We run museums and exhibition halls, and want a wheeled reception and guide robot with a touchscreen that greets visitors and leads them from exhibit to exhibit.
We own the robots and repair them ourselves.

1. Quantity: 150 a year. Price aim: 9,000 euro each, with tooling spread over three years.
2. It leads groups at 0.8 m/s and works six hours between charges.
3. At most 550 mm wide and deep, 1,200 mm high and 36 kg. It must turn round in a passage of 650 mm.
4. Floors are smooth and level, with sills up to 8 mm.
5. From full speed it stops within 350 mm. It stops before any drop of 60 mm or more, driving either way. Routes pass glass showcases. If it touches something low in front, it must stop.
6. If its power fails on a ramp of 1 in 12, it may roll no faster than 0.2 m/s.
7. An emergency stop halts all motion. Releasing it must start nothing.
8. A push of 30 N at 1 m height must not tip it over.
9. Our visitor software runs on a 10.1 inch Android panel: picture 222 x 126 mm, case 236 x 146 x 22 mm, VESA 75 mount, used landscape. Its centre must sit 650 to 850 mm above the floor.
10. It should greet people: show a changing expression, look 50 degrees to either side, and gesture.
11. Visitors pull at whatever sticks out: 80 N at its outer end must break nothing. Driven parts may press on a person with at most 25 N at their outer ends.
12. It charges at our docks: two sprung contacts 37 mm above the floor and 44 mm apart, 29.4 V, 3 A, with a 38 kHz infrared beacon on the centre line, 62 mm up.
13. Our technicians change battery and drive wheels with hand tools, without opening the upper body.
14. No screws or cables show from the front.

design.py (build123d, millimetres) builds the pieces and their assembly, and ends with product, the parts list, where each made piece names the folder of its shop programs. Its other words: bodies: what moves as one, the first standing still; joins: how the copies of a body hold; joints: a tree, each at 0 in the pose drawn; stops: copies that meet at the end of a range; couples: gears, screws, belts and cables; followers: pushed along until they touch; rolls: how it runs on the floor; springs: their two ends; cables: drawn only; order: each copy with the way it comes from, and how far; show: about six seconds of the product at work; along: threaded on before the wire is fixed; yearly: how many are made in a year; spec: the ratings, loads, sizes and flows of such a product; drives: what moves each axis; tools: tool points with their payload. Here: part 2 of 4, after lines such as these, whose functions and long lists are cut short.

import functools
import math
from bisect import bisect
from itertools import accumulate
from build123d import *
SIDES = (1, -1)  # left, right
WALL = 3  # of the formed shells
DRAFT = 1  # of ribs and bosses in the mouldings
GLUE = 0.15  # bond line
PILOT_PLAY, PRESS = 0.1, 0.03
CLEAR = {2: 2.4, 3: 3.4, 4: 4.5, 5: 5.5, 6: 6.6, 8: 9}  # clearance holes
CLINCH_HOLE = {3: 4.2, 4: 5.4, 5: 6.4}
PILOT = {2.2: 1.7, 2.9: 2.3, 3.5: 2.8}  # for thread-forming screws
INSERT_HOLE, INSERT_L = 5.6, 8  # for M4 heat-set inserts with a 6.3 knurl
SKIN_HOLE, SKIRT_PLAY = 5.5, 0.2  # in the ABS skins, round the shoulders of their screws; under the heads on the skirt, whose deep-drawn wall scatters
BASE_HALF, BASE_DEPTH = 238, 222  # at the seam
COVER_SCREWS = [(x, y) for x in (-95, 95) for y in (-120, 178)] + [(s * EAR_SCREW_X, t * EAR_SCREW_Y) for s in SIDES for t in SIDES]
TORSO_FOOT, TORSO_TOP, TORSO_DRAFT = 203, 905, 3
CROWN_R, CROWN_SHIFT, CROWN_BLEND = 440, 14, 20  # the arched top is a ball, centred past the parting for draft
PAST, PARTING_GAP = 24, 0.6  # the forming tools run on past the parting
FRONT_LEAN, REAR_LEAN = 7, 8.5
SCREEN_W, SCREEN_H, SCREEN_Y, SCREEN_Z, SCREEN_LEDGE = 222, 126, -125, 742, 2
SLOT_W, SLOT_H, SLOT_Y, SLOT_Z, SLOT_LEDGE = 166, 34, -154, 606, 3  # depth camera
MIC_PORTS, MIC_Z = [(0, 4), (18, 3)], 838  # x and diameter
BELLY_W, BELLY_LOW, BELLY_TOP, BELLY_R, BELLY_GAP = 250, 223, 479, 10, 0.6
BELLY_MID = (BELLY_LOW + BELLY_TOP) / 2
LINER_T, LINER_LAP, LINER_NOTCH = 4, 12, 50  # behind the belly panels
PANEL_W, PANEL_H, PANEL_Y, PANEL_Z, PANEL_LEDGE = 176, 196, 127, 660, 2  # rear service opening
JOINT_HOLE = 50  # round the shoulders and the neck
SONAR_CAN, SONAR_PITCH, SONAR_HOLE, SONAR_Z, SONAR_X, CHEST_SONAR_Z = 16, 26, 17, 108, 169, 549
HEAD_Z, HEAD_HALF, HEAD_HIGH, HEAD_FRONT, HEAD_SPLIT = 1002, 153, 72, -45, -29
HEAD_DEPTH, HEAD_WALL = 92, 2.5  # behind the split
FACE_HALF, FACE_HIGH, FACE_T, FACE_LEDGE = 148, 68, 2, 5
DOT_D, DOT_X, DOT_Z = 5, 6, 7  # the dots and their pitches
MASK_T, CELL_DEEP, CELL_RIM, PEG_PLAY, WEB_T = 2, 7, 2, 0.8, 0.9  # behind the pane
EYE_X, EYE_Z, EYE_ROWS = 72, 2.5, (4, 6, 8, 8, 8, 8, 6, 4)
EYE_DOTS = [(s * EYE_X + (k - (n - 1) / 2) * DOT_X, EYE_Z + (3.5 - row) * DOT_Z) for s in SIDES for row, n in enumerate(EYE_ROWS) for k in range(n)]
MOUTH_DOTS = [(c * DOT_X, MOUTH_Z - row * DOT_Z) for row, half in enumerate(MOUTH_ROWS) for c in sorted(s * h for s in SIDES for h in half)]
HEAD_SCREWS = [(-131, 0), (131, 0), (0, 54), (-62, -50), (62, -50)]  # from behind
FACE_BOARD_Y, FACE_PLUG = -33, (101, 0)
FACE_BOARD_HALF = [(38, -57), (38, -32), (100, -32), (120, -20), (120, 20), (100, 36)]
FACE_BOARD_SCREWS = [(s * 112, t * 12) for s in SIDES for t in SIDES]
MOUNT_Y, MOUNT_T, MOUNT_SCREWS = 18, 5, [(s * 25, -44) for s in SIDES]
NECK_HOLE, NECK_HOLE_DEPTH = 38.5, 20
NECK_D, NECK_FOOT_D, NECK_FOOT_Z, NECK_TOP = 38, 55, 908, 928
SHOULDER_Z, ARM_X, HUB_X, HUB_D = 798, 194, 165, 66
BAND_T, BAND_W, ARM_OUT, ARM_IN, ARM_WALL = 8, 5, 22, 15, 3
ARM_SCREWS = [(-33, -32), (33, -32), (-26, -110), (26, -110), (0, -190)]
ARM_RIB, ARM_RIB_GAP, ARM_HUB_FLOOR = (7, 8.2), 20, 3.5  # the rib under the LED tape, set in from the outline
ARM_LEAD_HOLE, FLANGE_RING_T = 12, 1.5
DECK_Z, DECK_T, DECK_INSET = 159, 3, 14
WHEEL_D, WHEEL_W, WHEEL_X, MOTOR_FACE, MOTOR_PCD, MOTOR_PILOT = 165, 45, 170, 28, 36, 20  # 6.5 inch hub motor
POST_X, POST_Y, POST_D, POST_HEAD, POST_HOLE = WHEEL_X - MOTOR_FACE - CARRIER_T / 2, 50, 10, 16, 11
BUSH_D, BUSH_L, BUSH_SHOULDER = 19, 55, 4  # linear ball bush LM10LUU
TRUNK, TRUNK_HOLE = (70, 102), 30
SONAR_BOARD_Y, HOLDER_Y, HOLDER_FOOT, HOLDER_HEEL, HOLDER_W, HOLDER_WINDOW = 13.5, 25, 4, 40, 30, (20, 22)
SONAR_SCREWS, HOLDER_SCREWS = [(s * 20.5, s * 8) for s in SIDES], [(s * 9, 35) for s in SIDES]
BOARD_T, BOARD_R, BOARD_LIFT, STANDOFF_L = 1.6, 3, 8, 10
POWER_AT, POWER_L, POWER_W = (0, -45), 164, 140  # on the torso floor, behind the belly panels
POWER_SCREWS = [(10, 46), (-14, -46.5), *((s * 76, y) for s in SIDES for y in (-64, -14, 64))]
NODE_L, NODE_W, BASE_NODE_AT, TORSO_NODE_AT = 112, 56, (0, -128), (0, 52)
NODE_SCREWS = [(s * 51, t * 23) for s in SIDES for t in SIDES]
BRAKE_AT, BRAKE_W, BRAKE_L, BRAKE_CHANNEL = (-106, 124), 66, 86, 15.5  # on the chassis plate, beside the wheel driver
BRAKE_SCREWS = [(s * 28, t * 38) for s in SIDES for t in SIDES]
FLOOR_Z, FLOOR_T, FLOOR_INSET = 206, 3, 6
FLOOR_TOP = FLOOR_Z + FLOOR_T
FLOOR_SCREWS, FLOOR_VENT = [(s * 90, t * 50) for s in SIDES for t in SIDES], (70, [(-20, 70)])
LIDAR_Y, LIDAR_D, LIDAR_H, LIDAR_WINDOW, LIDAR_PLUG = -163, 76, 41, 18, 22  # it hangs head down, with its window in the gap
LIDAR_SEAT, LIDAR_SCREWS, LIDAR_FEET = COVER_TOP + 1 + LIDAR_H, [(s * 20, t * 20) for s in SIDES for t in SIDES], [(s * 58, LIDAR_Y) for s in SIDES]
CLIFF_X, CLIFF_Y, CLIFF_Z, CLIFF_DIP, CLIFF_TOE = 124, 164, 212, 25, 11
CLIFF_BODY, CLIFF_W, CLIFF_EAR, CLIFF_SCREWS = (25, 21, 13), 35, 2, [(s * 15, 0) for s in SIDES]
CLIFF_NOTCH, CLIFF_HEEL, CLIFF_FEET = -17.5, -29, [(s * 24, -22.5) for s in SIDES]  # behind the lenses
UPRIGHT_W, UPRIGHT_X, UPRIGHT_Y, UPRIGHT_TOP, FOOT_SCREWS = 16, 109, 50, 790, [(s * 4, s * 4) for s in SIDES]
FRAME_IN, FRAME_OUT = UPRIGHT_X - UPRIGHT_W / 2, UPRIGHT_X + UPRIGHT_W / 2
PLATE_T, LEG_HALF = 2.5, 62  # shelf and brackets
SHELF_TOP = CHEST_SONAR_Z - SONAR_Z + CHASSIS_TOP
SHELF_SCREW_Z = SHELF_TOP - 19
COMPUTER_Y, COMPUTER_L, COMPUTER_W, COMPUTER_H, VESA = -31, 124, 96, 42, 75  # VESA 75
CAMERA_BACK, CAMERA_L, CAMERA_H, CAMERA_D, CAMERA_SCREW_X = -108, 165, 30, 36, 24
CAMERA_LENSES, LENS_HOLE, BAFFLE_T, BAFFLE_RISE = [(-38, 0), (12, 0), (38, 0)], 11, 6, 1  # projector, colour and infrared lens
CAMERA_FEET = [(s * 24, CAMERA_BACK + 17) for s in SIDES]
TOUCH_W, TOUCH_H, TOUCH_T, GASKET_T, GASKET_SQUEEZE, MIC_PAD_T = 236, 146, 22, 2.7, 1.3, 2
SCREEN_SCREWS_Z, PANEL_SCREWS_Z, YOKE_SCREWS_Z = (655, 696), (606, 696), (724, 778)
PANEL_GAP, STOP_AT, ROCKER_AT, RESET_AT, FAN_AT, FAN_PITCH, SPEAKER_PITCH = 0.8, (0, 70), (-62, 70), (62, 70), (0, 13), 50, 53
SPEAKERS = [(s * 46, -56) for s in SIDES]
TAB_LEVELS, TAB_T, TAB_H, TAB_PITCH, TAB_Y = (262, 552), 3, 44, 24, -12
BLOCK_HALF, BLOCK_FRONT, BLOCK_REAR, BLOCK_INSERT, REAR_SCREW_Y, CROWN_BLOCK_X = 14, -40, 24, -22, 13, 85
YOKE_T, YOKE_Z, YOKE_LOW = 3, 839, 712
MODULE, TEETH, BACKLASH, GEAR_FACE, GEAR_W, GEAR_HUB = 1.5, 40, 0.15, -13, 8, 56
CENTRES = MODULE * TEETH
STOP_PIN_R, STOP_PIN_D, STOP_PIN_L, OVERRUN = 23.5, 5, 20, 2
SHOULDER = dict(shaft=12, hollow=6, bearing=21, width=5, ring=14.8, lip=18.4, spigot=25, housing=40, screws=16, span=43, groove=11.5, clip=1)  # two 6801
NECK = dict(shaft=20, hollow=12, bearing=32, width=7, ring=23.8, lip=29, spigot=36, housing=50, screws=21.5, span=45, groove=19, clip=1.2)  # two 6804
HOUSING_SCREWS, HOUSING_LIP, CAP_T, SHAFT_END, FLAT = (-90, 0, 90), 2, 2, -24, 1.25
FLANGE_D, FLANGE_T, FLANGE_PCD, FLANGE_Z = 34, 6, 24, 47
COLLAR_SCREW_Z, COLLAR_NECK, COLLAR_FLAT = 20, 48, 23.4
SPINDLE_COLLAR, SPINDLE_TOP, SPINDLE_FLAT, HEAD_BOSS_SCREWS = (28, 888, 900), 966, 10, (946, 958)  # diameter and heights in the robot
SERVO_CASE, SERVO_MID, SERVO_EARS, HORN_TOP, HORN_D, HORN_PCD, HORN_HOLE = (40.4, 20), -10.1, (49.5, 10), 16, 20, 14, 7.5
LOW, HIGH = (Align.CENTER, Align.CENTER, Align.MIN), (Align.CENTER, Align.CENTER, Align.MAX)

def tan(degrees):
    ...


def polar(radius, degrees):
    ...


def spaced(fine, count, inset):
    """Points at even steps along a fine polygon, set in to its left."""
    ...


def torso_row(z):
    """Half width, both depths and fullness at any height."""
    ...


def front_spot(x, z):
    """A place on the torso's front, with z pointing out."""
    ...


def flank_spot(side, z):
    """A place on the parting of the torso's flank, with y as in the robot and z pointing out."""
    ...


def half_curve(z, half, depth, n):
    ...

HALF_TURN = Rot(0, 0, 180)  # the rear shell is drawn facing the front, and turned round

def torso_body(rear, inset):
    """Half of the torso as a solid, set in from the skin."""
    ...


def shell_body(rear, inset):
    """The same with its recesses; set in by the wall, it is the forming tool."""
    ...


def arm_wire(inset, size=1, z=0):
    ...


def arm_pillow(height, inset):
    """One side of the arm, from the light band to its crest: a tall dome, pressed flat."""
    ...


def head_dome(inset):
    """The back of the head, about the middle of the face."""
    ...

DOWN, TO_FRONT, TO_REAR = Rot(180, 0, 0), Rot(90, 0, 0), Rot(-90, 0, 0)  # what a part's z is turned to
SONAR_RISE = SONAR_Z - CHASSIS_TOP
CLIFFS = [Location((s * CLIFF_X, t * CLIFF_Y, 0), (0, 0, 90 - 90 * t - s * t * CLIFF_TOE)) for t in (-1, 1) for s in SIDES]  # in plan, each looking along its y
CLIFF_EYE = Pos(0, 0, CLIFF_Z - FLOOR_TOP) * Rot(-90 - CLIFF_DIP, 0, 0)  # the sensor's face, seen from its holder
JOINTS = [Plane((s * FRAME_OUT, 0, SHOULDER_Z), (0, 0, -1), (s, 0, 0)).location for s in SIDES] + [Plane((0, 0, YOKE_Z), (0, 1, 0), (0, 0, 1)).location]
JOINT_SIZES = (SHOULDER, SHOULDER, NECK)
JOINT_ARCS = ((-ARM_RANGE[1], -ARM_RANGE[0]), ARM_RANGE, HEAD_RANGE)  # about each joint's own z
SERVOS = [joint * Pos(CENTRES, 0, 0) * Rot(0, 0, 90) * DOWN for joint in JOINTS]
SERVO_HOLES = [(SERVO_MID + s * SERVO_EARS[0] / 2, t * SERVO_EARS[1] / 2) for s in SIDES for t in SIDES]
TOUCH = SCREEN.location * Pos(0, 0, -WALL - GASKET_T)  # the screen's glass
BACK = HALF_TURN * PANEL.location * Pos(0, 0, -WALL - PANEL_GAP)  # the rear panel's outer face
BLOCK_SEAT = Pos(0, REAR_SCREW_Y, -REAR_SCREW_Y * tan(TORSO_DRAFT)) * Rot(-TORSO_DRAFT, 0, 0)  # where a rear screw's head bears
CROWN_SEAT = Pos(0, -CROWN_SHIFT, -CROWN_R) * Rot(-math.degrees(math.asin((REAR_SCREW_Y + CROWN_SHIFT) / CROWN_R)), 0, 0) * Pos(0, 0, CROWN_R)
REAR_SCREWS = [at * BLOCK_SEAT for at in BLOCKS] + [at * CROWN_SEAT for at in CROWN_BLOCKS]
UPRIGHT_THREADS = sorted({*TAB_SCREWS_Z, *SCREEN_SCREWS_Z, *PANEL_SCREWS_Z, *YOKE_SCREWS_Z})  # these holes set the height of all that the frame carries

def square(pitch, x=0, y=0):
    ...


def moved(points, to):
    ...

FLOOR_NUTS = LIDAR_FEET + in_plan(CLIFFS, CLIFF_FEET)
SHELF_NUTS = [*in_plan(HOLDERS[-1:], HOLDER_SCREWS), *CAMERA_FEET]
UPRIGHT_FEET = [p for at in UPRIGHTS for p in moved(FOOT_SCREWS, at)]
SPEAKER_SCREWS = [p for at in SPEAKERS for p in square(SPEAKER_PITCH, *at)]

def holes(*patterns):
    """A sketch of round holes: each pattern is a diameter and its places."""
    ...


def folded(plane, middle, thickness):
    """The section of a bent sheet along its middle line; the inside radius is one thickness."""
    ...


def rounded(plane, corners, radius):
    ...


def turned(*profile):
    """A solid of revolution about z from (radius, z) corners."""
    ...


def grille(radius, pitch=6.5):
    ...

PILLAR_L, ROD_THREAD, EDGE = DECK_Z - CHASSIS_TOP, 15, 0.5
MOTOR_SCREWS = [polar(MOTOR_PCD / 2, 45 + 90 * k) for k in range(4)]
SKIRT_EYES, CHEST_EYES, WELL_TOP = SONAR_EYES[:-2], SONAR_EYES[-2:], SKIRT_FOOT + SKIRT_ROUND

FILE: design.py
def make_sonar_holder():
    """Stands on z = 0 behind the wall at y = 0."""
    board = SONAR_BOARD_Y + BOARD_T
    with BuildPart() as holder:
        with BuildSketch(Plane.XZ.offset(-HOLDER_Y)):
            Rectangle(HOLDER_W, SONAR_RISE, align=(Align.CENTER, Align.MIN))
            with Locations((0, SONAR_RISE)):
                RectangleRounded(50, 25, 4)
                RectangleRounded(18, 12, 2, mode=Mode.SUBTRACT)  # for the plug
            with Locations((0, HOLDER_FOOT)):  # the middle bumper's hook reaches through
                Rectangle(*HOLDER_WINDOW, align=(Align.CENTER, Align.MIN), mode=Mode.SUBTRACT)
        extrude(amount=-3.5)
        with BuildSketch():
            with Locations((0, HOLDER_Y)):
                Rectangle(HOLDER_W, HOLDER_HEEL - HOLDER_Y, align=(Align.CENTER, Align.MIN))
            add(holes((CLEAR[4], HOLDER_SCREWS)), mode=Mode.SUBTRACT)
        extrude(amount=HOLDER_FOOT)
        with BuildSketch(*[Plane.YZ.offset(s * (HOLDER_W / 2 - 1)) for s in SIDES]):
            Polygon((HOLDER_Y + 3, 3), (HOLDER_HEEL - 1, 3), (HOLDER_Y + 3, 38), align=None)
        extrude(amount=1, both=True)
        with Locations(*[Pos(x, board, SONAR_RISE + z) * TO_FRONT for x, z in SONAR_SCREWS]):
            Cylinder(2.8, HOLDER_Y - board, align=HIGH)
            Hole(PILOT[2.2] / 2, 9)
    return holder.part




def make_torso_floor():
    half, *depths, n = torso_row(FLOOR_TOP)
    fine = [*half_curve(0, half, depths[0], n), *(-p for p in half_curve(0, half, depths[1], n))]
    with BuildPart() as floor:
        with BuildSketch():
            add(Face(Wire([Edge.make_spline(spaced(fine + fine[:1], 48, FLOOR_INSET)[:-1], periodic=True)])))
            add(holes((CLEAR[5], FLOOR_SCREWS), (CLEAR[4], UPRIGHT_FEET), (CLINCH_HOLE[4], FLOOR_NUTS), (CLINCH_HOLE[3], moved(POWER_SCREWS, POWER_AT)), (TRUNK_HOLE, [TRUNK]), FLOOR_VENT), mode=Mode.SUBTRACT)
            with Locations((0, LIDAR_Y - LIDAR_D / 2)):
                SlotCenterToCenter(LIDAR_D, LIDAR_D + 3, rotation=90, mode=Mode.SUBTRACT)
            with Locations(*[at * Pos(0, CLIFF_NOTCH) for at in CLIFFS]):
                RectangleRounded(CLIFF_BODY[0] + 3, 70, 1.5, align=(Align.CENTER, Align.MIN), mode=Mode.SUBTRACT)
            add(holes((8, COVER_SCREWS[4:])), mode=Mode.SUBTRACT)  # for the key of the side covers' screws
            with Locations(*[(s * 168, 0) for s in SIDES]):  # cooling air comes in from the lidar gap
                with GridLocations(0, 14, 1, 13):
                    SlotOverall(50, 6, mode=Mode.SUBTRACT)
        extrude(amount=FLOOR_T)
    return floor.part


def make_lidar_bracket():
    """A bridge over the floor's notch; with the shells off and two screws out, it lifts out with the lidar."""
    t, half = PLATE_T, 28
    side, foot, top, end = LIDAR_D / 2 + 4 + t / 2, FLOOR_TOP + t / 2, LIDAR_SEAT + t / 2, LIDAR_FEET[0][0] + 9
    with BuildPart() as bracket:
        extrude(folded(Plane.XZ.offset(-LIDAR_Y), [(-end, foot), (-side, foot), (-side, top), (side, top), (side, foot), (end, foot)], t), amount=half, both=True)
        with BuildSketch():
            add(holes((CLEAR[4], LIDAR_FEET), (CLEAR[3], moved(LIDAR_SCREWS, (0, LIDAR_Y)))))
            with Locations((0, LIDAR_Y + half)):  # for the plug
                RectangleRounded(18, 2 * (half - LIDAR_PLUG + 7), 4)
        extrude(amount=top + t, mode=Mode.SUBTRACT)
    return bracket.part


def make_cliff_holder():
    """Two cheeks on a foot: the sensor's back lies on their slope, and its plug passes between them."""
    back, width = CLIFF_EYE * Pos(0, 0, -CLIFF_BODY[2]), CLIFF_W + 3
    slope = lambda up, depth=0: tuple((back * Pos(0, -up, -depth)).position)[1:]
    toe = slope(0)[0] - slope(0)[1] * tan(CLIFF_DIP)
    with BuildPart() as holder:
        with BuildSketch(Plane.YZ):
            Polygon((CLIFF_HEEL, 0), (toe, 0), slope(8), slope(8, 9), (CLIFF_HEEL, HOLDER_FOOT), align=None)
        extrude(amount=width / 2, both=True)
        with Locations((0, 0, HOLDER_FOOT)):
            Box(CLIFF_BODY[0] - 3, 2 * -CLIFF_HEEL, 30, align=LOW, mode=Mode.SUBTRACT)
        with BuildSketch():
            with Locations((0, (CLIFF_HEEL + toe) / 2)):
                RectangleRounded(2 * CLIFF_FEET[0][0] + 12, toe - CLIFF_HEEL, 3)
            add(holes((CLEAR[4], CLIFF_FEET)), mode=Mode.SUBTRACT)
        extrude(amount=HOLDER_FOOT)
        with Locations(*[back * Pos(at) for at in CLIFF_SCREWS]):
            Hole(PILOT[2.2] / 2)
    return holder.part


FOOT_THREAD = 14


def make_upright():
    """Square bar. All four are drilled alike, in one jig; two screws in the foot keep each from turning."""
    with BuildPart() as upright:
        Box(UPRIGHT_W, UPRIGHT_W, UPRIGHT_TOP - FLOOR_TOP, align=LOW)
        extrude(holes((4, FOOT_SCREWS)), amount=FOOT_THREAD, mode=Mode.SUBTRACT)  # M4
        across = holes((5, [(0, z - FLOOR_TOP) for z in UPRIGHT_THREADS]), (CLEAR[5], [(0, SHELF_SCREW_Z - FLOOR_TOP)]))  # M5, and the shelf's screw
        extrude(Plane.YZ * across, amount=UPRIGHT_W, both=True, mode=Mode.SUBTRACT)
    return upright.part


def make_shelf():
    t = PLATE_T
    side, middle, plain = FRAME_IN - t / 2, SHELF_TOP - t / 2, FRAME_IN - 4 * t
    (x, y), rim = TRUNK, TRUNK_HOLE / 2 + 7
    ear = [(plain, y + rim), (x - rim, y + rim), (x - rim, 84)]  # carries the trunk's top bushing
    with BuildPart() as shelf:
        extrude(folded(Plane.XZ, [(-side, SHELF_TOP - 28), (-side, middle), (side, middle), (side, SHELF_TOP - 28)], t), amount=LEG_HALF, both=True)
        extrude(rounded(Plane.XY.offset(SHELF_TOP - t), [*ear, (-plain, 84), (-plain, -100), (-30, -143), (30, -143), (plain, -100)], 6), amount=t, dir=(0, 0, 1))
        extrude(Plane.XY.offset(SHELF_TOP) * holes((CLINCH_HOLE[4], SHELF_NUTS), (CLINCH_HOLE[3], moved(NODE_SCREWS, TORSO_NODE_AT)), (CLEAR[4], square(VESA, 0, COMPUTER_Y)),
                                                   (TRUNK_HOLE, [TRUNK])), amount=-t, mode=Mode.SUBTRACT)
        extrude(Plane.YZ * holes((CLINCH_HOLE[5], [(s * UPRIGHT_Y, SHELF_SCREW_Z) for s in SIDES])), amount=FRAME_IN, both=True, mode=Mode.SUBTRACT)
    return shelf.part


def make_camera_bracket():
    t = PLATE_T
    with BuildPart() as bracket:
        extrude(folded(Plane.YZ, [(CAMERA_BACK + t / 2, SLOT_Z + 12), (CAMERA_BACK + t / 2, SHELF_TOP + t / 2), (CAMERA_BACK + 26, SHELF_TOP + t / 2)], t), amount=35, both=True)
        extrude(Plane.XY.offset(SHELF_TOP) * holes((CLEAR[4], CAMERA_FEET)), amount=t, mode=Mode.SUBTRACT)
        with BuildSketch(Plane.XZ.offset(-CAMERA_BACK)):
            add(holes((CLEAR[4], [(s * CAMERA_SCREW_X, SLOT_Z) for s in SIDES])))
            with Locations((0, CHEST_SONAR_Z + 4)):  # the chest sonar's lead passes here
                RectangleRounded(30, 44, 8)
        extrude(amount=-t, mode=Mode.SUBTRACT)
    return bracket.part


def leaning_channel(face, half_height, way, levels):
    """A sheet that leans with the shell, with its outer side on face, and two legs that reach the uprights on that side (way is the sign of y)."""
    t, side = PLATE_T, FRAME_OUT + PLATE_T / 2
    seen = lambda up, depth: tuple((face * Pos(0, up, -depth)).position)[1:]
    top, low = seen(half_height, 22), seen(-half_height, 22)
    outline = [seen(-half_height, -9), seen(half_height, -9), top, (way * (LEG_HALF + 4), YOKE_LOW + 6), (way * (LEG_HALF + 4), YOKE_LOW - 4),
               (way * (UPRIGHT_Y - 12), YOKE_LOW - 4), (way * (UPRIGHT_Y - 12), levels[0] - 12), (way * (UPRIGHT_Y + 14), levels[0] - 12), low]
    with BuildPart() as channel:
        extrude(folded(Plane(face * TO_FRONT), [(-side, -110), (-side, -t / 2), (side, -t / 2), (side, -110)], t), amount=half_height + 70, both=True)
        extrude(rounded(Plane.YZ, outline, 3), amount=side + t, both=True, mode=Mode.INTERSECT)
        extrude(Plane.YZ * holes((CLEAR[5], [(way * UPRIGHT_Y, z) for z in levels])), amount=side + t, both=True, mode=Mode.SUBTRACT)
    return channel.part


SCREEN_SEAT = TOUCH * Pos(0, 0, -TOUCH_T)


def make_screen_bracket():
    with BuildPart() as bracket:
        add(leaning_channel(SCREEN_SEAT, 48, -1, SCREEN_SCREWS_Z))
        with BuildSketch(Plane(SCREEN_SEAT)):
            add(holes((CLEAR[4], square(VESA))))
            with Locations((-74, 0), (0, 0), (74, 0)):
                RectangleRounded(46, 60, 8)
        extrude(amount=-PLATE_T, mode=Mode.SUBTRACT)
    return bracket.part


def make_rear_panel():
    fan, speaker = grille(27), grille(27)
    with BuildPart() as panel:
        add(leaning_channel(BACK, PANEL_H / 2 + 10, 1, PANEL_SCREWS_Z))
        with BuildSketch(Plane(BACK)):
            add(holes((22.3, [STOP_AT]), (23, [ROCKER_AT]), (16.2, [RESET_AT]), (5.2, square(FAN_PITCH, *FAN_AT)), (3, SPEAKER_SCREWS)))  # the last are M3
            with Locations(FAN_AT):
                add(fan)
            with Locations(*SPEAKERS):
                add(speaker)
        extrude(amount=-PLATE_T, mode=Mode.SUBTRACT)
    return panel.part


def make_yoke():
    """Carries both shoulders on its legs and the neck on its back."""
    t = YOKE_T
    side, top = FRAME_OUT + t / 2, YOKE_Z + t / 2
    with BuildPart() as yoke:
        extrude(folded(Plane.XZ, [(-side, YOKE_LOW), (-side, top), (side, top), (side, YOKE_LOW)], t), amount=LEG_HALF, both=True)
        with BuildSketch(Plane.XY.offset(YOKE_Z)):
            with Locations((0, CENTRES)):
                RectangleRounded(96, 44, 8)
        extrude(amount=t)
        for joint, servo, sizes, (low, high) in zip(JOINTS, SERVOS, JOINT_SIZES, JOINT_ARCS):
            with BuildSketch(Plane(joint)):
                add(holes((sizes["spigot"] + 0.2, [(0, 0)]), (CLEAR[3], [polar(sizes["screws"], a) for a in HOUSING_SCREWS])))
                SlotArc(Edge.make_circle(STOP_PIN_R, start_angle=180 + low - OVERRUN, end_angle=180 + high + OVERRUN), STOP_PIN_D + 0.6)  # the hard stops
            extrude(amount=t, mode=Mode.SUBTRACT)
            with BuildSketch(Plane(servo)):
                with Locations((SERVO_MID, 0)):
                    Rectangle(SERVO_CASE[0] + 0.5, SERVO_CASE[1] + 0.5)
                add(holes((4, SERVO_HOLES)))  # M4
            extrude(amount=-t, mode=Mode.SUBTRACT)
        extrude(Plane.YZ * holes((CLEAR[5], [(s * UPRIGHT_Y, z) for s in SIDES for z in YOKE_SCREWS_Z])), amount=side + t, both=True, mode=Mode.SUBTRACT)
    return yoke.part


def shell_tab(level):
    """Reaches from a front upright to the shell's block; drawn on the left, about the height of its screw."""
    t, reach = TAB_T, (flank_spot(1, level) * Pos(0, 0, BLOCK_INSERT)).position.X
    with BuildPart() as tab:
        extrude(folded(Plane.XY, [(FRAME_OUT + t / 2, -LEG_HALF), (FRAME_OUT + t / 2, TAB_Y + t / 2), (reach + 6.5, TAB_Y + t / 2)], t), amount=TAB_H / 2, both=True)
        half = [(FRAME_OUT - 9, TAB_H / 2), (FRAME_OUT + 18, TAB_H / 2), (reach + 6.5, 8)]
        extrude(rounded(Plane.XZ, half + [(x, -z) for x, z in half[::-1]], 3), amount=LEG_HALF, both=True, mode=Mode.INTERSECT)
        with BuildSketch(Plane.XZ.offset(-TAB_Y)):
            with Locations((reach - 1, 0)):
                SlotOverall(8, CLEAR[4])
        extrude(amount=-t, mode=Mode.SUBTRACT)
        extrude(Plane.YZ.offset(FRAME_OUT) * holes((CLEAR[5], [(-UPRIGHT_Y, s * TAB_PITCH / 2) for s in SIDES])), amount=t, mode=Mode.SUBTRACT)
    return tab.part


def make_lower_tab():
    return shell_tab(TAB_LEVELS[0])


def make_upper_tab():
    return shell_tab(TAB_LEVELS[1])


# ---------------------------------------------------------------- the torso's skin


def belly_outline(grow):
    with BuildSketch(Plane.XZ) as outline:
        with Locations((0, BELLY_MID)):
            RectangleRounded(BELLY_W + 2 * grow, BELLY_TOP - BELLY_LOW + 2 * grow, BELLY_R + grow)
    return outline.sketch


def shell_windows(rear):
    """The routed openings, as seen from the front."""
    with BuildSketch(Plane.XZ) as windows:
        if rear:
            with Locations((0, PANEL_Z)):
                RectangleRounded(PANEL_W, PANEL_H * math.cos(math.radians(REAR_LEAN)), 10)
        else:
            with Locations((0, SCREEN_Z)):
                RectangleRounded(SCREEN_W, SCREEN_H * math.cos(math.radians(FRONT_LEAN)), 2.5)  # corner radius
            with Locations((0, SLOT_Z)):
                SlotOverall(SLOT_W, SLOT_H)
            with Locations((0, BELLY_MID)):
                RectangleRounded(BELLY_W, BELLY_TOP - BELLY_LOW, BELLY_R)
    return windows.sketch


JOINT_NOTCHES = [Location((s * torso_row(SHOULDER_Z)[0], 0, SHOULDER_Z), (0, 90 * s, 0)) for s in SIDES] + [Pos(0, 0, TORSO_TOP)]
FRONT_HOLES = [(at, SONAR_HOLE) for at in CHEST_EYES] + [(front_spot(x, MIC_Z), d) for x, d in MIC_PORTS]
REAR_HOLES = [(HALF_TURN * at, SKIN_HOLE) for at in REAR_SCREWS]


def shell(rear):
    with BuildPart() as half:
        with Locations((0, -150 - PARTING_GAP / 2, TORSO_FOOT)):
            Box(600, 300, TORSO_TOP, align=LOW)
        add(shell_body(rear, 0), mode=Mode.INTERSECT)
        add(shell_body(rear, WALL), mode=Mode.SUBTRACT)
        extrude(shell_windows(rear), amount=BASE_DEPTH, mode=Mode.SUBTRACT)
        for at, d in [(at, JOINT_HOLE) for at in JOINT_NOTCHES] + (REAR_HOLES if rear else FRONT_HOLES):
            with Locations(at):
                Cylinder(d / 2, 20, mode=Mode.SUBTRACT)
    return half.part


def make_front_shell():
    return shell(0)


def make_rear_shell():
    return shell(1)


def belly_panel(keep):
    with BuildPart() as panel:
        extrude(belly_outline(-BELLY_GAP), amount=BASE_DEPTH)
        split(bisect_by=Plane.XY.offset(BELLY_MID + (BELLY_GAP if keep == Keep.TOP else -BELLY_GAP) / 2), keep=keep)
        add(torso_body(0, 0), mode=Mode.INTERSECT)
        add(torso_body(0, WALL), mode=Mode.SUBTRACT)
    return panel.part


def make_upper_belly_panel():
    return belly_panel(Keep.TOP)


def make_lower_belly_panel():
    return belly_panel(Keep.BOTTOM)


LINER_NOTCH_AT = front_spot(0, BELLY_LOW - 10)  # clears the lidar


def liner_outline():
    with BuildSketch(Plane.XZ) as outline:
        with Locations((0, BELLY_MID)):
            Rectangle(BELLY_W + 2 * LINER_LAP, BELLY_TOP - BELLY_LOW + 2 * LINER_LAP)
    return outline.sketch


def make_belly_liner():
    """Bonded behind the belly opening all round, and the two panels over their whole backs to it: the three make one wall of 7."""
    with BuildPart() as liner:
        extrude(liner_outline(), amount=BASE_DEPTH)
        add(torso_body(0, WALL + GLUE), mode=Mode.INTERSECT)
        add(torso_body(0, WALL + LINER_T), mode=Mode.SUBTRACT)
        with Locations(LINER_NOTCH_AT):
            Cylinder(LINER_NOTCH / 2, 30, mode=Mode.SUBTRACT)
    return liner.part


def make_shell_block():
    """Bonded to the front shell; its tongue runs on under the rear shell and lines the two up."""
    under = lambda y: (y, -WALL - 0.2 - abs(y) * tan(TORSO_DRAFT))
    with BuildPart() as block:
        with BuildSketch(Plane.YZ):
            Polygon(under(BLOCK_FRONT), (BLOCK_FRONT, -13), (TAB_Y - 14, BLOCK_INSERT - 8), (TAB_Y, BLOCK_INSERT - 8), (TAB_Y, -13), (BLOCK_REAR, -13), under(BLOCK_REAR), under(0), align=None)
        extrude(amount=BLOCK_HALF, both=True)
        with Locations(Pos(0, TAB_Y, BLOCK_INSERT) * TO_REAR):
            Hole(INSERT_HOLE / 2, INSERT_L + 3)
        with Locations(BLOCK_SEAT):
            Cylinder(INSERT_HOLE / 2, 15, align=HIGH, mode=Mode.SUBTRACT)
    return block.part


def make_crown_block():
    """The same under the arched top."""
    with BuildPart() as block:
        with Locations((0, (BLOCK_FRONT + 10 + BLOCK_REAR) / 2, 0)):
            Box(2 * BLOCK_HALF, BLOCK_REAR - BLOCK_FRONT - 10, 13, align=HIGH)
        for s in SIDES:
            with Locations(Location((0, s * CROWN_SHIFT, -CROWN_R), (0, 90, 0))):
                Sphere(CROWN_R - WALL - GLUE, mode=Mode.INTERSECT)
        with Locations(CROWN_SEAT):
            Cylinder(INSERT_HOLE / 2, 15, align=HIGH, mode=Mode.SUBTRACT)
    return block.part


def make_screw_cap():
    """Hides the head of a shoulder screw; a dab of neutral silicone holds it, and lets go to a blade under its rim."""
    (across, high), wall, rim = SHOULDER_HEAD, 1, 0.2
    r, top = across / 2 + GLUE, high + GLUE
    return turned((0, top), (r, top), (r, rim), (r + wall, rim), (r + wall, top + wall - EDGE), (r + wall - EDGE, top + wall), (0, top + wall))


def make_camera_window():
    """Smoked acrylic that passes a third of the visible light and all of the infrared, bonded behind the slot."""
    with BuildPart() as window:
        with BuildSketch():
            SlotOverall(SLOT_W + 12, SLOT_H + 12)
        extrude(amount=FACE_T)
    return window.part


def make_camera_baffle():
    """Foam on the window's back, squeezed a fifth by the camera: it keeps the projector's light out of the two lenses."""
    with BuildPart() as baffle:
        with BuildSketch():
            RectangleRounded(2 * (CAMERA_LENSES[-1][0] + LENS_HOLE), LENS_HOLE + 5, 3)
            add(holes((LENS_HOLE, CAMERA_LENSES)), mode=Mode.SUBTRACT)
        extrude(amount=BAFFLE_T)
    return baffle.part


def make_screen_gasket():
    """Foam, squeezed a third between the glass and the shell."""
    with BuildPart() as gasket:
        with BuildSketch():
            RectangleRounded(TOUCH_W, TOUCH_H, 4)
            RectangleRounded(SCREEN_W + 1, SCREEN_H + 1, 2, mode=Mode.SUBTRACT)
        extrude(amount=GASKET_T + GASKET_SQUEEZE)
    return gasket.part


def make_microphone_pad():
    """Foam that carries the microphone board behind its ports."""
    with BuildPart() as pad:
        with BuildSketch():
            with Locations((MIC_PORTS[1][0] / 2, 0)):
                RectangleRounded(40, 13, 2)
            add(holes((5, [(x, 0) for x, _ in MIC_PORTS])), mode=Mode.SUBTRACT)
        extrude(amount=MIC_PAD_T)
    return pad.part



HOUSING_THREAD, COLLAR_THREAD, SPACER_PLAY, SPACER_EDGE = 9, 5.5, 0.05, 0.3


def housing(bearing, lip, spigot, housing, screws, span, **_):
    end, r = span + HOUSING_LIP, housing / 2
    with BuildPart() as part:
        add(turned((bearing / 2 + 0.3, 0.1), (spigot / 2 - 0.3, 0.1), (spigot / 2, 0.4), (spigot / 2, YOKE_T), (r, YOKE_T), (r, end - EDGE), (r - EDGE, end),
                   (lip / 2, end), (lip / 2, span), (bearing / 2, span), (bearing / 2, 0.4)))  # the seat is H7
        with Locations(*[Pos(*polar(screws, a), YOKE_T) * DOWN for a in HOUSING_SCREWS]):
            Hole(1.5, HOUSING_THREAD)
            Hole(1.25, HOUSING_THREAD + 1.5)
    return part.part


def make_shoulder_housing():
    with BuildPart() as part:
        add(housing(**SHOULDER))
        with Locations(Location((-SHOULDER["housing"] / 2, 0, COLLAR_SCREW_Z), (0, -90, 0))):
            Hole(1.5, COLLAR_THREAD)
            Hole(1.25, COLLAR_THREAD + 1.5)
    return part.part


def make_neck_housing():
    return housing(**NECK)


def spacer(bearing, lip, width, span, **_):
    """Between the two outer rings."""
    r, length = bearing / 2 - SPACER_PLAY, span - 2 * width
    return turned((lip / 2, 0), (r - SPACER_EDGE, 0), (r, SPACER_EDGE), (r, length - SPACER_EDGE), (r - SPACER_EDGE, length), (lip / 2, length))


def make_shoulder_spacer():
    return spacer(**SHOULDER)


def make_neck_spacer():
    return spacer(**NECK)


def bearing_cap(spigot, lip, screws, **_):
    places = [polar(screws, a) for a in HOUSING_SCREWS]
    with BuildPart() as cap:
        with BuildSketch():
            Circle(spigot / 2 + 2)
            with Locations(*places):
                Circle(4)
            add(holes((lip, [(0, 0)]), (CLEAR[3], places)), mode=Mode.SUBTRACT)
        extrude(amount=CAP_T)
    return cap.part


def make_shoulder_cap():
    return bearing_cap(**SHOULDER)


def make_neck_cap():
    return bearing_cap(**NECK)


GEAR_BACK = GEAR_FACE - GEAR_W


def hollow_shaft(outer_end, shaft, hollow, ring, span, groove, clip, **_):
    """With two flats for its gear."""
    r, top = shaft / 2, outer_end[-1][1]
    with BuildPart() as part:
        add(turned((hollow / 2, SHAFT_END), (r - EDGE, SHAFT_END), (r, SHAFT_END + EDGE), (r, GEAR_BACK - clip - 0.1), (groove / 2, GEAR_BACK - clip - 0.1), (groove / 2, GEAR_BACK), (r, GEAR_BACK),
                   (r, span), (ring / 2, span), *outer_end, (hollow / 2, top)))
        with Locations(*[(s * (r - FLAT + 5), 0, EDGE) for s in SIDES]):
            Box(10, shaft, EDGE - SHAFT_END, align=HIGH, mode=Mode.SUBTRACT)
    return part.part

SHAFT_FLANGE = [(SHOULDER["ring"] / 2, FLANGE_Z), (FLANGE_D / 2, FLANGE_Z), (FLANGE_D / 2, FLANGE_Z + FLANGE_T - EDGE), (FLANGE_D / 2 - EDGE, FLANGE_Z + FLANGE_T)]
FLANGE_ANGLES = range(0, 360, 60)
SPINDLE_R, SPINDLE_FLAT_Z = NECK["ring"] / 2, NECK_TOP + 1
SPINDLE_END = [(r, z - YOKE_Z) for r, z in ((SPINDLE_R, SPINDLE_COLLAR[1]), (SPINDLE_COLLAR[0] / 2, SPINDLE_COLLAR[1]), (SPINDLE_COLLAR[0] / 2, SPINDLE_COLLAR[2]),
                                             (SPINDLE_R, SPINDLE_COLLAR[2]), (SPINDLE_R, SPINDLE_TOP - 1), (SPINDLE_R - 1, SPINDLE_TOP))]


def make_shoulder_shaft():
    with BuildPart() as shaft:
        add(hollow_shaft(SHAFT_FLANGE, **SHOULDER))
        extrude(Plane.XY.offset(FLANGE_Z) * holes((4, [polar(FLANGE_PCD / 2, a) for a in FLANGE_ANGLES])), amount=FLANGE_T, mode=Mode.SUBTRACT)  # M4
    return shaft.part


def make_neck_spindle():
    with BuildPart() as spindle:
        add(hollow_shaft(SPINDLE_END, **NECK))
        with Locations((-SPINDLE_FLAT - 5, 0, SPINDLE_FLAT_Z - YOKE_Z)):  # the head is screwed to this flat
            Box(10, 2 * SPINDLE_R, SPINDLE_TOP - SPINDLE_FLAT_Z, align=LOW, mode=Mode.SUBTRACT)
        with Locations(*[Location((-SPINDLE_FLAT, 0, z - YOKE_Z), (0, -90, 0)) for z in HEAD_BOSS_SCREWS]):
            Hole(1.5, SPINDLE_FLAT - 3)  # M3
    return spindle.part


@functools.cache
def gear_outline():
    """Involute teeth of 20 degrees, one of them on +x."""
    pitch = MODULE * TEETH / 2
    base, tip, root = pitch * math.cos(math.radians(20)), pitch + MODULE, pitch - 1.25 * MODULE
    involute = lambda r: math.degrees(math.tan(a := math.acos(min(base / r, 1))) - a)
    half = lambda r: 90 / TEETH - math.degrees(BACKLASH / 2 / pitch) + involute(pitch) - involute(r)
    with BuildSketch() as outline:
        with BuildLine():
            for a in (360 * k / TEETH for k in range(TEETH)):
                for s in SIDES:
                    ThreePointArc(*[polar(r, a + s * half(r)) for r in (root, pitch, tip)])
                Line(polar(tip, a - half(tip)), polar(tip, a + half(tip)))
                Line(polar(root, a + half(root)), polar(root, a + 360 / TEETH - half(root)))
        make_face()
    return outline.sketch


GEAR_NOSE, GEAR_PLAY, STOP_PIN_FOOT = 4.5, 0.05, YOKE_T - EDGE - STOP_PIN_L


def gear_bore(shaft):
    with BuildSketch() as bore:
        Circle((shaft + GEAR_PLAY) / 2)
        Rectangle(shaft - 2 * FLAT + GEAR_PLAY, 2 * shaft, mode=Mode.INTERSECT)
    return bore.sketch


def joint_gear(shaft, ring, **_):
    """Its nose bears on the inner ring; its hub carries the stop pin, which is pressed to the floor of its hole."""
    with BuildPart() as gear:
        extrude(Plane.XY.offset(GEAR_FACE) * gear_outline(), amount=-GEAR_W)
        add(turned((0, GEAR_FACE), (GEAR_HUB / 2, GEAR_FACE), (GEAR_HUB / 2, -GEAR_NOSE), (ring / 2, -GEAR_NOSE), (ring / 2, 0), (0, 0)))
        extrude(gear_bore(shaft), amount=GEAR_BACK, mode=Mode.SUBTRACT)
        CounterSinkHole(shaft / 2 - FLAT, shaft / 2 + EDGE, FLAT + EDGE, 90)  # leads the shaft and its flats in
        with Locations((-STOP_PIN_R, 0, -GEAR_NOSE)):
            Hole((STOP_PIN_D - PRESS) / 2, -GEAR_NOSE - STOP_PIN_FOOT)
    return gear.part


def make_shoulder_gear():
    return joint_gear(**SHOULDER)


def make_neck_gear():
    return joint_gear(**NECK)


HORN_SCREWS = [polar(HORN_PCD / 2, 45 + 90 * k) for k in range(4)]


def make_servo_gear():
    """Centred on the servo's round horn; drawn in the servo's frame."""
    with BuildPart() as gear:
        extrude(Plane.XY.offset(-GEAR_FACE) * gear_outline(), amount=GEAR_W + 1)
        with Locations(Pos(0, 0, -GEAR_FACE) * DOWN):
            CounterBoreHole(HORN_HOLE / 2, (HORN_D + PILOT_PLAY) / 2, HORN_TOP + GEAR_FACE)
            Cone((HORN_D + PILOT_PLAY) / 2, (HORN_D + PILOT_PLAY) / 2 + EDGE, EDGE, align=HIGH, mode=Mode.SUBTRACT)
        with Locations(*HORN_SCREWS):
            Hole(CLEAR[3] / 2, 2 * CENTRES)
    return gear.part


def make_shoulder_collar():
    """Covers the housing between shell and arm, and lies over the shell's hole; drawn in the joint's frame."""
    end = HUB_X - 1.5 - FRAME_OUT
    flank = Plane(JOINTS[0].inverse() * flank_spot(1, SHOULDER_Z)).offset(0.9)
    with BuildPart() as collar:
        with Locations((0, 0, end)):
            Cylinder(HUB_D / 2, 20, align=HIGH)
        fillet(collar.edges().group_by(Axis.Z)[-1], 1.5)
        split(bisect_by=flank, keep=Keep.TOP)
        with Locations((0, 0, COLLAR_SCREW_Z - 6)):
            Cylinder(COLLAR_NECK / 2, end - COLLAR_SCREW_Z + 4, align=LOW)
            Cylinder(SHOULDER["housing"] / 2 + 0.1, end, align=LOW, mode=Mode.SUBTRACT)
        with Locations(Location((-COLLAR_FLAT, 0, COLLAR_SCREW_Z), (0, -90, 0))):
            Cylinder(4, 2, align=LOW, mode=Mode.SUBTRACT)
            Hole(CLEAR[3] / 2, 6)
    return collar.part


def make_neck_sleeve():
    r, foot, bore = NECK_D / 2, NECK_FOOT_D / 2, SPINDLE_R + 0.15
    with BuildPart() as sleeve:
        with BuildSketch(Plane.XZ) as section:
            Polygon((bore, SPINDLE_COLLAR[2]), (r, SPINDLE_COLLAR[2]), (r, NECK_FOOT_Z), (foot, NECK_FOOT_Z), (foot, NECK_FOOT_Z + 1.5), (r, NECK_FOOT_Z + 2.5), (r, NECK_TOP), (bore, NECK_TOP), align=None)
            fillet([v for v in section.vertices() if abs(v.Y - NECK_FOOT_Z - 2.5) < 0.01], 3)
        revolve(axis=Axis.Z)
    return sleeve.part


# ---------------------------------------------------------------- arms

HUB_Z, FLANGE_SEAT, ARM_SCREW_SEAT, ARM_POST_Z = HUB_X - ARM_X, FRAME_OUT + FLANGE_Z + FLANGE_T - ARM_X, -7, BAND_T / 2 - 1
ARM_FLANGE_SCREWS = [polar(FLANGE_PCD / 2, a - 90) for a in FLANGE_ANGLES]


def arm_rib(outer, inner, tip, way):
    """A rib along each long edge, which grows from its tip into the half that lies toward way; the tape's lead passes between the two."""
    root = way * (BAND_T / 2 + 14)
    wall = lambda inset, side: Solid.make_loft([arm_wire(inset + side * abs(z - tip) * tan(DRAFT), z=z) for z in (tip, root)], ruled=True)
    with BuildPart() as rib:
        add(wall(outer, -1))
        add(wall(inner, 1), mode=Mode.SUBTRACT)
        with BuildSketch(Plane.XY.offset(tip - way)):
            Rectangle(ARM_RIB_GAP, 3 * ARM_X)
        extrude(amount=way * (abs(root - tip) + 2), taper=DRAFT, mode=Mode.SUBTRACT)
    return rib.part


def drafted(d, length):
    """A boss or a core pin along z, with its small end at the origin."""
    return Solid.make_cone(d / 2, d / 2 + length * tan(DRAFT), length)


def cored(d, length):
    """A pilot hole for a thread-forming screw, with its mouth at the origin."""
    return Solid.make_cone(d / 2 + 0.05, d / 2 + 0.05 - length * tan(0.6), length)


def arm_half(body, fittings):
    """body gives the half as a solid, set in from its skin; the fittings end in the middle of its wall."""
    with BuildPart() as reach:
        Box(2 * ARM_X, 4 * ARM_X, BAND_T)
        add(body(ARM_WALL / 2))
    with BuildPart() as half:
        add(body(0))
        add(body(ARM_WALL), mode=Mode.SUBTRACT)
        add(fittings & reach.part)
    return half.part


def arm_outer_body(inset):
    return arm_pillow(ARM_OUT, inset)


def arm_outer_fittings():
    """A rib that locates the light band, and the screw bosses."""
    with BuildPart() as fittings:
        add(arm_rib(BAND_W + 0.25, ARM_RIB[0], ARM_POST_Z, 1))
        with Locations(*[(x, y, ARM_POST_Z) for x, y in ARM_SCREWS]):
            add(drafted(5.6, ARM_OUT + 4))
            add(cored(PILOT[2.9], ARM_OUT + 4), mode=Mode.SUBTRACT)
    return fittings.part


def make_arm_outer():
    return arm_half(arm_outer_body, arm_outer_fittings())


def arm_inner_body(inset):
    """With the hub that flares out of it."""
    r, floor, top = HUB_D / 2 - inset, HUB_Z + inset, -BAND_T / 2 - 4 - inset / 3
    flare = (r + 13 - 1.4 * inset, top)
    with BuildPart() as hub:
        with BuildSketch(Plane.XZ):
            with BuildLine():
                Polyline(flare, (0, top), (0, floor), (r - 1, floor), (r, floor + 1))
                TangentArc((r, floor + 1), flare, tangent=(tan(DRAFT), 1))
            make_face()
        revolve(axis=Axis.Z)
        add(arm_pillow(-ARM_IN, inset))
    return hub.part


def arm_inner_fittings():
    """Ribs for the light band and the LED tape, screw bosses, and the ribbed seat of the shaft's flange."""
    seat, rise = FLANGE_SEAT + ARM_HUB_FLOOR, 3.5
    with BuildPart() as fittings:
        add(arm_rib(*ARM_RIB, ARM_POST_Z - 0.2, -1))
        add(arm_rib(BAND_W + 0.25, ARM_RIB[1] - 0.4, -ARM_POST_Z, -1))
        for d, tip in ((6.6, ARM_POST_Z - 0.2), (9.4, ARM_SCREW_SEAT + 2.5)):
            with Locations(*[Pos(x, y, tip) * DOWN for x, y in ARM_SCREWS]):
                add(drafted(d, ARM_IN + 10))
        with Locations(Pos(0, 0, seat + rise) * DOWN):
            add(drafted(FLANGE_D + 2 * ARM_WALL, 7 + rise))
        with BuildSketch(Plane.XY.offset(seat - 7)):
            with PolarLocations(HUB_D / 2 - 6, 12):
                Rectangle(18, 1.9)
        extrude(amount=7 + rise, taper=DRAFT)
        with Locations((0, 0, seat)):
            add(drafted(FLANGE_D + 1, rise), mode=Mode.SUBTRACT)
    return fittings.part


def arm_inner_holes():
    with BuildPart() as pins:
        with Locations(Pos(0, 0, FLANGE_SEAT) * DOWN):
            add(drafted(FLANGE_D + 0.2, 8))
        extrude(Plane.XY.offset(FLANGE_SEAT) * holes((ARM_LEAD_HOLE, [(0, 0)]), (CLEAR[4], ARM_FLANGE_SCREWS)), amount=ARM_HUB_FLOOR, taper=DRAFT)
        with Locations(*[Pos(x, y, ARM_SCREW_SEAT) * DOWN for x, y in ARM_SCREWS]):
            add(drafted(6.2, ARM_IN))
        with Locations(*[Pos(x, y, ARM_POST_Z - 0.2) * DOWN for x, y in ARM_SCREWS]):
            add(drafted(3.2, ARM_POST_Z - ARM_SCREW_SEAT))
    return pins.part


def make_arm_inner():
    with BuildPart() as half:
        add(arm_half(arm_inner_body, arm_inner_fittings()))
        add(arm_inner_holes(), mode=Mode.SUBTRACT)
    return half.part


def make_flange_ring():
    """Lies under the heads of the six flange screws, and spreads their force over the floor of the arm's hub."""
    with BuildPart() as ring:
        with BuildSketch():
            Circle(FLANGE_D / 2)
            add(holes((ARM_LEAD_HOLE + 3, [(0, 0)]), (CLEAR[4], ARM_FLANGE_SCREWS)), mode=Mode.SUBTRACT)  # wider than the floor's hole, which keeps the lead off its edge
        extrude(amount=FLANGE_RING_T)
    return ring.part


def make_light_band():
    """Opal acrylic, clamped between the arm's halves; the LEDs shine through its front."""
    with BuildPart() as band:
        extrude(Face(arm_wire(0), [arm_wire(BAND_W)]), amount=BAND_T, dir=(0, 0, 1))
    return band.part


# ---------------------------------------------------------------- head, about the middle of the face

FACE_BACK, BOSS_FLAT, BOSS_FLAT_Z = HEAD_FRONT + FACE_T + MASK_T + 2 * GLUE, 16, HEAD_BOSS_SCREWS[0] - 6


def head_fittings():
    """Tubes for the screws, and two bosses for the mount."""
    with BuildPart() as fittings:
        with Locations(*[Pos(x, HEAD_SPLIT, z) * TO_REAR for x, z in HEAD_SCREWS]):
            add(drafted(10.4, HEAD_DEPTH))
        with Locations(*[Pos(x, MOUNT_Y, z) * TO_REAR for x, z in MOUNT_SCREWS]):
            add(drafted(6.6, HEAD_DEPTH / 2))
            add(cored(PILOT[3.5], HEAD_DEPTH / 2), mode=Mode.SUBTRACT)
    return fittings.part


def head_screw_holes():
    with BuildPart() as pins:
        with Locations(*[Pos(x, HEAD_SPLIT, z) * TO_REAR for x, z in HEAD_SCREWS]):
            add(drafted(3.3, 3))
            with Locations((0, 0, 3)):
                add(drafted(6.8, HEAD_DEPTH))
    return pins.part


def make_head_shell():
    with BuildPart() as head:
        add(head_dome(0))
        add(head_dome(HEAD_WALL), mode=Mode.SUBTRACT)
        add(head_fittings() & head_dome(HEAD_WALL / 2))
        add(head_screw_holes(), mode=Mode.SUBTRACT)
        with Locations((0, 0, -HEAD_HIGH)):
            Cylinder(NECK_HOLE / 2, NECK_HOLE_DEPTH, align=LOW, mode=Mode.SUBTRACT)
    return head.part


def make_head_mount():
    """The top of the neck: it passes through the shell, is screwed to it, and sits on the spindle."""
    low, top = NECK_TOP - HEAD_Z, SPINDLE_TOP - HEAD_Z
    with BuildPart() as mount:
        with BuildSketch(Plane.XY.offset(low)):
            Circle(NECK_D / 2)
        extrude(amount=top - low)
        with BuildSketch(Plane.XZ.offset(-MOUNT_Y)):
            with Locations((0, MOUNT_SCREWS[0][1])):
                SlotCenterToCenter(2 * MOUNT_SCREWS[0][0], 13)
            add(holes((4, MOUNT_SCREWS)), mode=Mode.SUBTRACT)
        extrude(amount=MOUNT_T)
        with Locations((0, -BOSS_FLAT - 5, BOSS_FLAT_Z - HEAD_Z)):
            Box(NECK_D, 10, SPINDLE_TOP - BOSS_FLAT_Z, align=LOW, mode=Mode.SUBTRACT)
        with Locations(Pos(0, 0, low) * DOWN):
            CounterSinkHole(SPINDLE_R + 0.15, SPINDLE_R + 0.15 + EDGE, top - low, 90)
        with Locations((0, -SPINDLE_FLAT - 2, top)):  # bears on the spindle's flat
            Box(14, 4, SPINDLE_TOP - SPINDLE_FLAT_Z - 1, align=HIGH)
        extrude(Plane.XZ * holes((CLEAR[3], [(0, z - HEAD_Z) for z in HEAD_BOSS_SCREWS])), amount=BOSS_FLAT, mode=Mode.SUBTRACT)
    return mount.part


def make_head_bezel():
    front, back = Plane.XZ.offset(-HEAD_FRONT), Plane.XZ.offset(-FACE_BACK)
    with BuildPart() as bezel:
        with BuildSketch(front):
            Ellipse(HEAD_HALF, HEAD_HIGH)
        extrude(amount=HEAD_FRONT - HEAD_SPLIT)
        fillet(bezel.edges().group_by(Axis.Y)[0], 2.5)
        with BuildSketch(Plane.XZ.offset(-HEAD_SPLIT)):  # a lip that enters the shell
            Ellipse(HEAD_HALF - HEAD_WALL - 1, HEAD_HIGH - HEAD_WALL - 0.7)
        extrude(amount=-3)
        with BuildSketch(front):
            Ellipse(FACE_HALF + 0.2, FACE_HIGH + 0.2)
        extrude(amount=HEAD_FRONT - FACE_BACK, mode=Mode.SUBTRACT)
        with BuildSketch(Plane.XZ.offset(-HEAD_SPLIT)):
            Ellipse(FACE_HALF - 1.5, FACE_HIGH - 1.5)
        extrude(amount=-3, mode=Mode.SUBTRACT)
        with BuildSketch(back):  # the opening leaves a pad for each screw
            Ellipse(FACE_HALF - FACE_LEDGE, FACE_HIGH - FACE_LEDGE)
            for x, z in HEAD_SCREWS:
                with Locations((x * 1.1, z * 1.1)):
                    SlotCenterToCenter(0.2 * math.hypot(x, z), 13, rotation=math.degrees(math.atan2(z, x)), mode=Mode.SUBTRACT)
        extrude(amount=FACE_BACK - HEAD_SPLIT, mode=Mode.SUBTRACT)
        with BuildSketch(back):  # the face board lies on these webs
            with Locations(*[(s * 126, 0) for s in SIDES]):
                RectangleRounded(40, 36, 4)
            Ellipse(FACE_HALF - 2, FACE_HIGH - 2, mode=Mode.INTERSECT)
        extrude(amount=FACE_BACK - FACE_BOARD_Y)
        extrude(Plane.XZ.offset(-FACE_BOARD_Y) * holes((PILOT[2.9], FACE_BOARD_SCREWS)), amount=FACE_BOARD_Y - FACE_BACK, mode=Mode.SUBTRACT)
        extrude(Plane.XZ.offset(-HEAD_SPLIT) * holes((PILOT[2.9], HEAD_SCREWS)), amount=HEAD_SPLIT - FACE_BACK, mode=Mode.SUBTRACT)
    return bezel.part


def dot_field(dots, grow):
    with BuildSketch() as field:
        with Locations(*dots):
            Rectangle(DOT_X + grow, DOT_Z + grow)
    return field.sketch


def make_face_plate():
    """One pane of smoked acrylic: it looks black, and only lit dots show through it."""
    with BuildPart() as plate:
        with BuildSketch():
            Ellipse(FACE_HALF, FACE_HIGH)
        extrude(amount=FACE_T)
    return plate.part


def make_dot_mask():
    """Black, right behind the pane, with a deep cell for each LED, so that no dot lights its neighbours."""
    with BuildPart() as mask:
        with BuildSketch():
            Ellipse(FACE_HALF, FACE_HIGH)
        extrude(amount=-MASK_T)
        extrude(dot_field(EYE_DOTS + MOUTH_DOTS, CELL_RIM), amount=-CELL_DEEP)
        extrude(holes((DOT_D, EYE_DOTS + MOUTH_DOTS)), amount=-CELL_DEEP, mode=Mode.SUBTRACT)
    return mask.part


def lens(dots):
    """A light pipe of translucent resin for each cell of the mask, on a thin web that is bonded behind it."""
    with BuildPart() as part:
        extrude(dot_field(dots, CELL_RIM), amount=-WEB_T)
        extrude(holes((DOT_D - PEG_PLAY, dots)), amount=CELL_DEEP)
    return part.part


def make_eye_lens():
    return lens([(x - EYE_X, z) for x, z in EYE_DOTS if x > 0])


def make_mouth_lens():
    return lens(MOUTH_DOTS)


# ---------------------------------------------------------------- circuit boards, bare

POWER_BOARD, NODE_BOARD, BRAKE_BOARD, FACE_BOARD = (half + [(-x, y) for x, y in half[::-1]] for half in (
    *([(x / 2, -y / 2), (x / 2, y / 2)] for x, y in ((POWER_L, POWER_W), (NODE_L, NODE_W), (BRAKE_W, BRAKE_L))), FACE_BOARD_HALF))


def bare_board(corners, screws):
    with BuildPart() as board:
        with BuildSketch():
            add(rounded(Plane.XY, corners, BOARD_R))
            add(holes((3.2, screws)), mode=Mode.SUBTRACT)
        extrude(amount=BOARD_T)
    return board.part


def make_power_board():
    return bare_board(POWER_BOARD, POWER_SCREWS)


def make_control_board():
    return bare_board(NODE_BOARD, NODE_SCREWS)


def make_base_board():
    return bare_board(NODE_BOARD, NODE_SCREWS)


def make_brake_board():
    return bare_board(BRAKE_BOARD, BRAKE_SCREWS)


def make_face_board():
    return bare_board(FACE_BOARD, FACE_BOARD_SCREWS)


# ---------------------------------------------------------------- standard parts

HEADS = {"ISO7380": {3: (5.7, 1.65, 2), 4: (7.6, 2.2, 2.5), 5: (9.5, 2.75, 3), 6: (10.5, 3.3, 4)}, "ISO4762": {6: (10, 6, 5)}}  # across, high, key
NUTS = {"ISO7040 M5": (8, 4.7, 1.5), "ISO7040 M8": (13, 6.8, 2.4)}  # across flats, high, collar
CLINCH_BODY, CLINCH_SHANK = {4: (7.9, 2), 5: (8.7, 2)}, 0.9


def tube(outer, inner, z0, z1):
    return turned((inner / 2, z0), (outer / 2, z0), (outer / 2, z1), (inner / 2, z1))


def hexagon(across, z0, z1, bore=0):
    with BuildPart() as part:
        with BuildSketch(Plane.XY.offset(z0)):
            RegularPolygon(across / 2, 6, major_radius=False)
            if bore:
                Circle(bore / 2, mode=Mode.SUBTRACT)
        extrude(amount=z1 - z0)
    return part.part


def screw(kind, d, length):
    across, high, key = (1.9 * d, 0.83 * d, 0) if kind == "TAPPING" else HEADS[kind][d]
    tip = (0.1 * d, 0.8 * d) if kind == "TAPPING" else (0.39 * d, 0.12 * d)
    rim, crown = {"ISO7380": (0.15, 0.22), "ISO4762": (0.9, 0.455), "TAPPING": (0.55, 0.33)}[kind]
    with BuildPart() as part:
        with BuildSketch(Plane.XZ):
            with BuildLine():
                Polyline((crown * across, high), (0, high), (0, -length), (tip[0], -length), (d / 2, tip[1] - length), (d / 2, 0), (across / 2, 0), (across / 2, rim * high))
                RadiusArc((across / 2, rim * high), (crown * across, high), -across / 2)
            make_face()
        revolve(axis=Axis.Z)
        with BuildSketch(Plane.XY.offset(high)):
            if key:
                RegularPolygon(key / 2, 6, major_radius=False)
            else:
                Rectangle(d, d / 5)
                Rectangle(d / 5, d)
        extrude(amount=-0.55 * high, mode=Mode.SUBTRACT)
    return part.part


@functools.cache
def standard(name):
    """A standard part by its name, such as ISO7380 M4x10."""
    kind, size = name.split()
    d, length = (*map(float, size.lstrip("M").split("x")), 0)[:2]
    with BuildPart() as part:
        if name in NUTS:
            across, high, collar = NUTS[name]
            add([hexagon(across, 0, high, d), tube(0.92 * across, d, high, high + collar)])
        elif kind == "CLINCH":
            add([tube(CLINCH_BODY[d][0], d, 0, CLINCH_BODY[d][1]), tube(CLINCH_HOLE[d], d, -CLINCH_SHANK, 0)])
        elif kind == "STANDOFF":
            add(tube(CLINCH_HOLE[d], d, 0, length))
        elif kind == "ISO2338":
            Cylinder(d / 2, length, align=LOW)
            chamfer(part.edges().filter_by(GeomType.CIRCLE), 0.25)
        else:
            add(screw(kind, d, length))
    return part.part


def inner_ring(shaft, ring, width, **_):
    return tube(ring, shaft, 0, width)


def outer_ring(bearing, ring, width, **_):
    return tube(bearing, ring + 0.5, 0, width)


def circlip(groove, clip, **_):
    """DIN 471, as it sits in its groove."""
    r, lug, gap = groove / 2, 2.4 + groove / 12, 3.4
    with BuildPart() as ring:
        with BuildSketch():
            with Locations((0, 0.4)):
                Circle(r + 0.45 * lug)
            with Locations((0, -0.6 * r)):
                Rectangle(3 * gap, r + lug, align=(Align.CENTER, Align.MAX))
            Circle(r + lug, mode=Mode.INTERSECT)
            Rectangle(gap, 2 * groove, align=(Align.CENTER, Align.MAX), mode=Mode.SUBTRACT)
            add(holes((groove, [(0, 0)]), (1.7, [(s * gap, -math.sqrt((r + lug / 2) ** 2 - gap**2)) for s in SIDES])), mode=Mode.SUBTRACT)
        extrude(amount=clip)
    return ring.part


SHOULDER_HEAD, SHOULDER_THREAD = (9, 2.5), 6


def shoulder_screw(length):
    """M4 with a low head, and a shoulder of 5 that bottoms on the metal: the head holds a skin without squeezing it."""
    (across, high), tip = SHOULDER_HEAD, -length - SHOULDER_THREAD
    with BuildPart() as part:
        add(turned((0, high), (across / 2 - EDGE, high), (across / 2, high - EDGE), (across / 2, 0), (2.5, 0), (2.5, -length), (2, -length), (2, tip + EDGE), (2 - EDGE, tip), (0, tip)))
        add(hexagon(2.5, high - 2, high), mode=Mode.SUBTRACT)
    return part.part


def make_insert():
    """As it sits when its knurl has melted into the wall of the hole."""
    return tube(INSERT_HOLE, 4, -INSERT_L, 0)


def make_bush():
    with BuildPart() as bush:
        add(tube(BUSH_D - 0.02, POST_D + 0.04, 0, BUSH_L))
        chamfer(bush.edges().filter_by(GeomType.CIRCLE), 0.4)
        for s in SIDES:  # grooves for retaining rings
            add(tube(BUSH_D + 1, BUSH_D - 1, *(BUSH_L / 2 + s * z for z in (20.7, 22))), mode=Mode.SUBTRACT)
    return bush.part


def make_stop_pin():
    """ISO 8734, with its lead on z = 0."""
    r, lead = STOP_PIN_D / 2, 0.8
    with BuildPart() as pin:
        add(turned((0, 0), (r - lead * tan(15), 0), (r, lead), (r, STOP_PIN_L), (0, STOP_PIN_L)))
        fillet(pin.edges().group_by(Axis.Z)[-1], 0.4)
    return pin.part


def hexagon_standoff(d, length):
    """Male-female, with a stud and a hole of two diameters' length."""
    with BuildPart() as standoff:
        add(hexagon({3: 5.5, 4: 7}[d], 0, length))
        Cylinder(d / 2, 2 * d, align=HIGH)
        with Locations((0, 0, length)):
            Hole(d / 2, 2 * d)
    return standoff.part


def make_snap_bushing():
    r, bore, panel = TRUNK_HOLE / 2 - 0.1, TRUNK_HOLE / 2 - 1.6, DECK_T
    with BuildPart() as bushing:
        add(turned((bore, 2), (r + 2, 2), (r + 2, 0), (r, 0), (r, -panel), (r + 0.6, -panel), (r - 0.4, -panel - 5), (bore, -panel - 5)))
        fillet(bushing.edges().group_by(Axis.Z)[-1], 1)
        with Locations((0, 0, -1)):
            with PolarLocations(r, 4):
                Box(6, 1.5, 10, align=HIGH, mode=Mode.SUBTRACT)
    return bushing.part


RING_T, RING_END, RING_AXIS = 0.75, 17, 1.65


def make_ring_terminal():
    with BuildPart() as terminal:
        with BuildSketch():
            Circle(4)
            Rectangle(8, 2.8, align=(Align.MIN, Align.CENTER))
            Circle(2.65, mode=Mode.SUBTRACT)
        extrude(amount=RING_T)
        with Locations(Location((7, 0, RING_AXIS), (0, 90, 0))):
            Cylinder(RING_AXIS, RING_END - 7, align=LOW)
    return terminal.part


# ---------------------------------------------------------------- bought units

SOCKET = (10, 6, 3)  # a keyed socket's mouth and depth


def sockets(places):
    """The mouths of keyed sockets; each place has z pointing out."""
    with BuildPart() as mouths:
        for at in places:
            with Locations(at):
                Box(*SOCKET, align=HIGH)
            with Locations(at * Pos(0, SOCKET[1] / 2)):
                Box(3, 2, SOCKET[2], align=HIGH)
    return mouths.part


MOTOR_FLANGE, MOTOR_CORE, MOTOR_STACK, MOTOR_NOSE, MOTOR_THREAD, RIM_D = 50, 106, 24, 4, 12, 132


def make_hub_motor_stator():
    """Wound core, flange and pilot; its cable leaves through the pilot."""
    r, core, half = (MOTOR_PILOT - PILOT_PLAY) / 2, MOTOR_CORE / 2, MOTOR_STACK / 2
    with BuildPart() as stator:
        add(turned((0, half), (core, half), (core, -half), (MOTOR_FLANGE / 2, -half), (MOTOR_FLANGE / 2, -MOTOR_FACE), (r, -MOTOR_FACE),
                   (r, EDGE - MOTOR_FACE - MOTOR_NOSE), (r - EDGE, -MOTOR_FACE - MOTOR_NOSE), (0, -MOTOR_FACE - MOTOR_NOSE)))
        extrude(Plane.XY.offset(-MOTOR_FACE) * holes((6, MOTOR_SCREWS)), amount=MOTOR_THREAD, mode=Mode.SUBTRACT)
    return stator.part
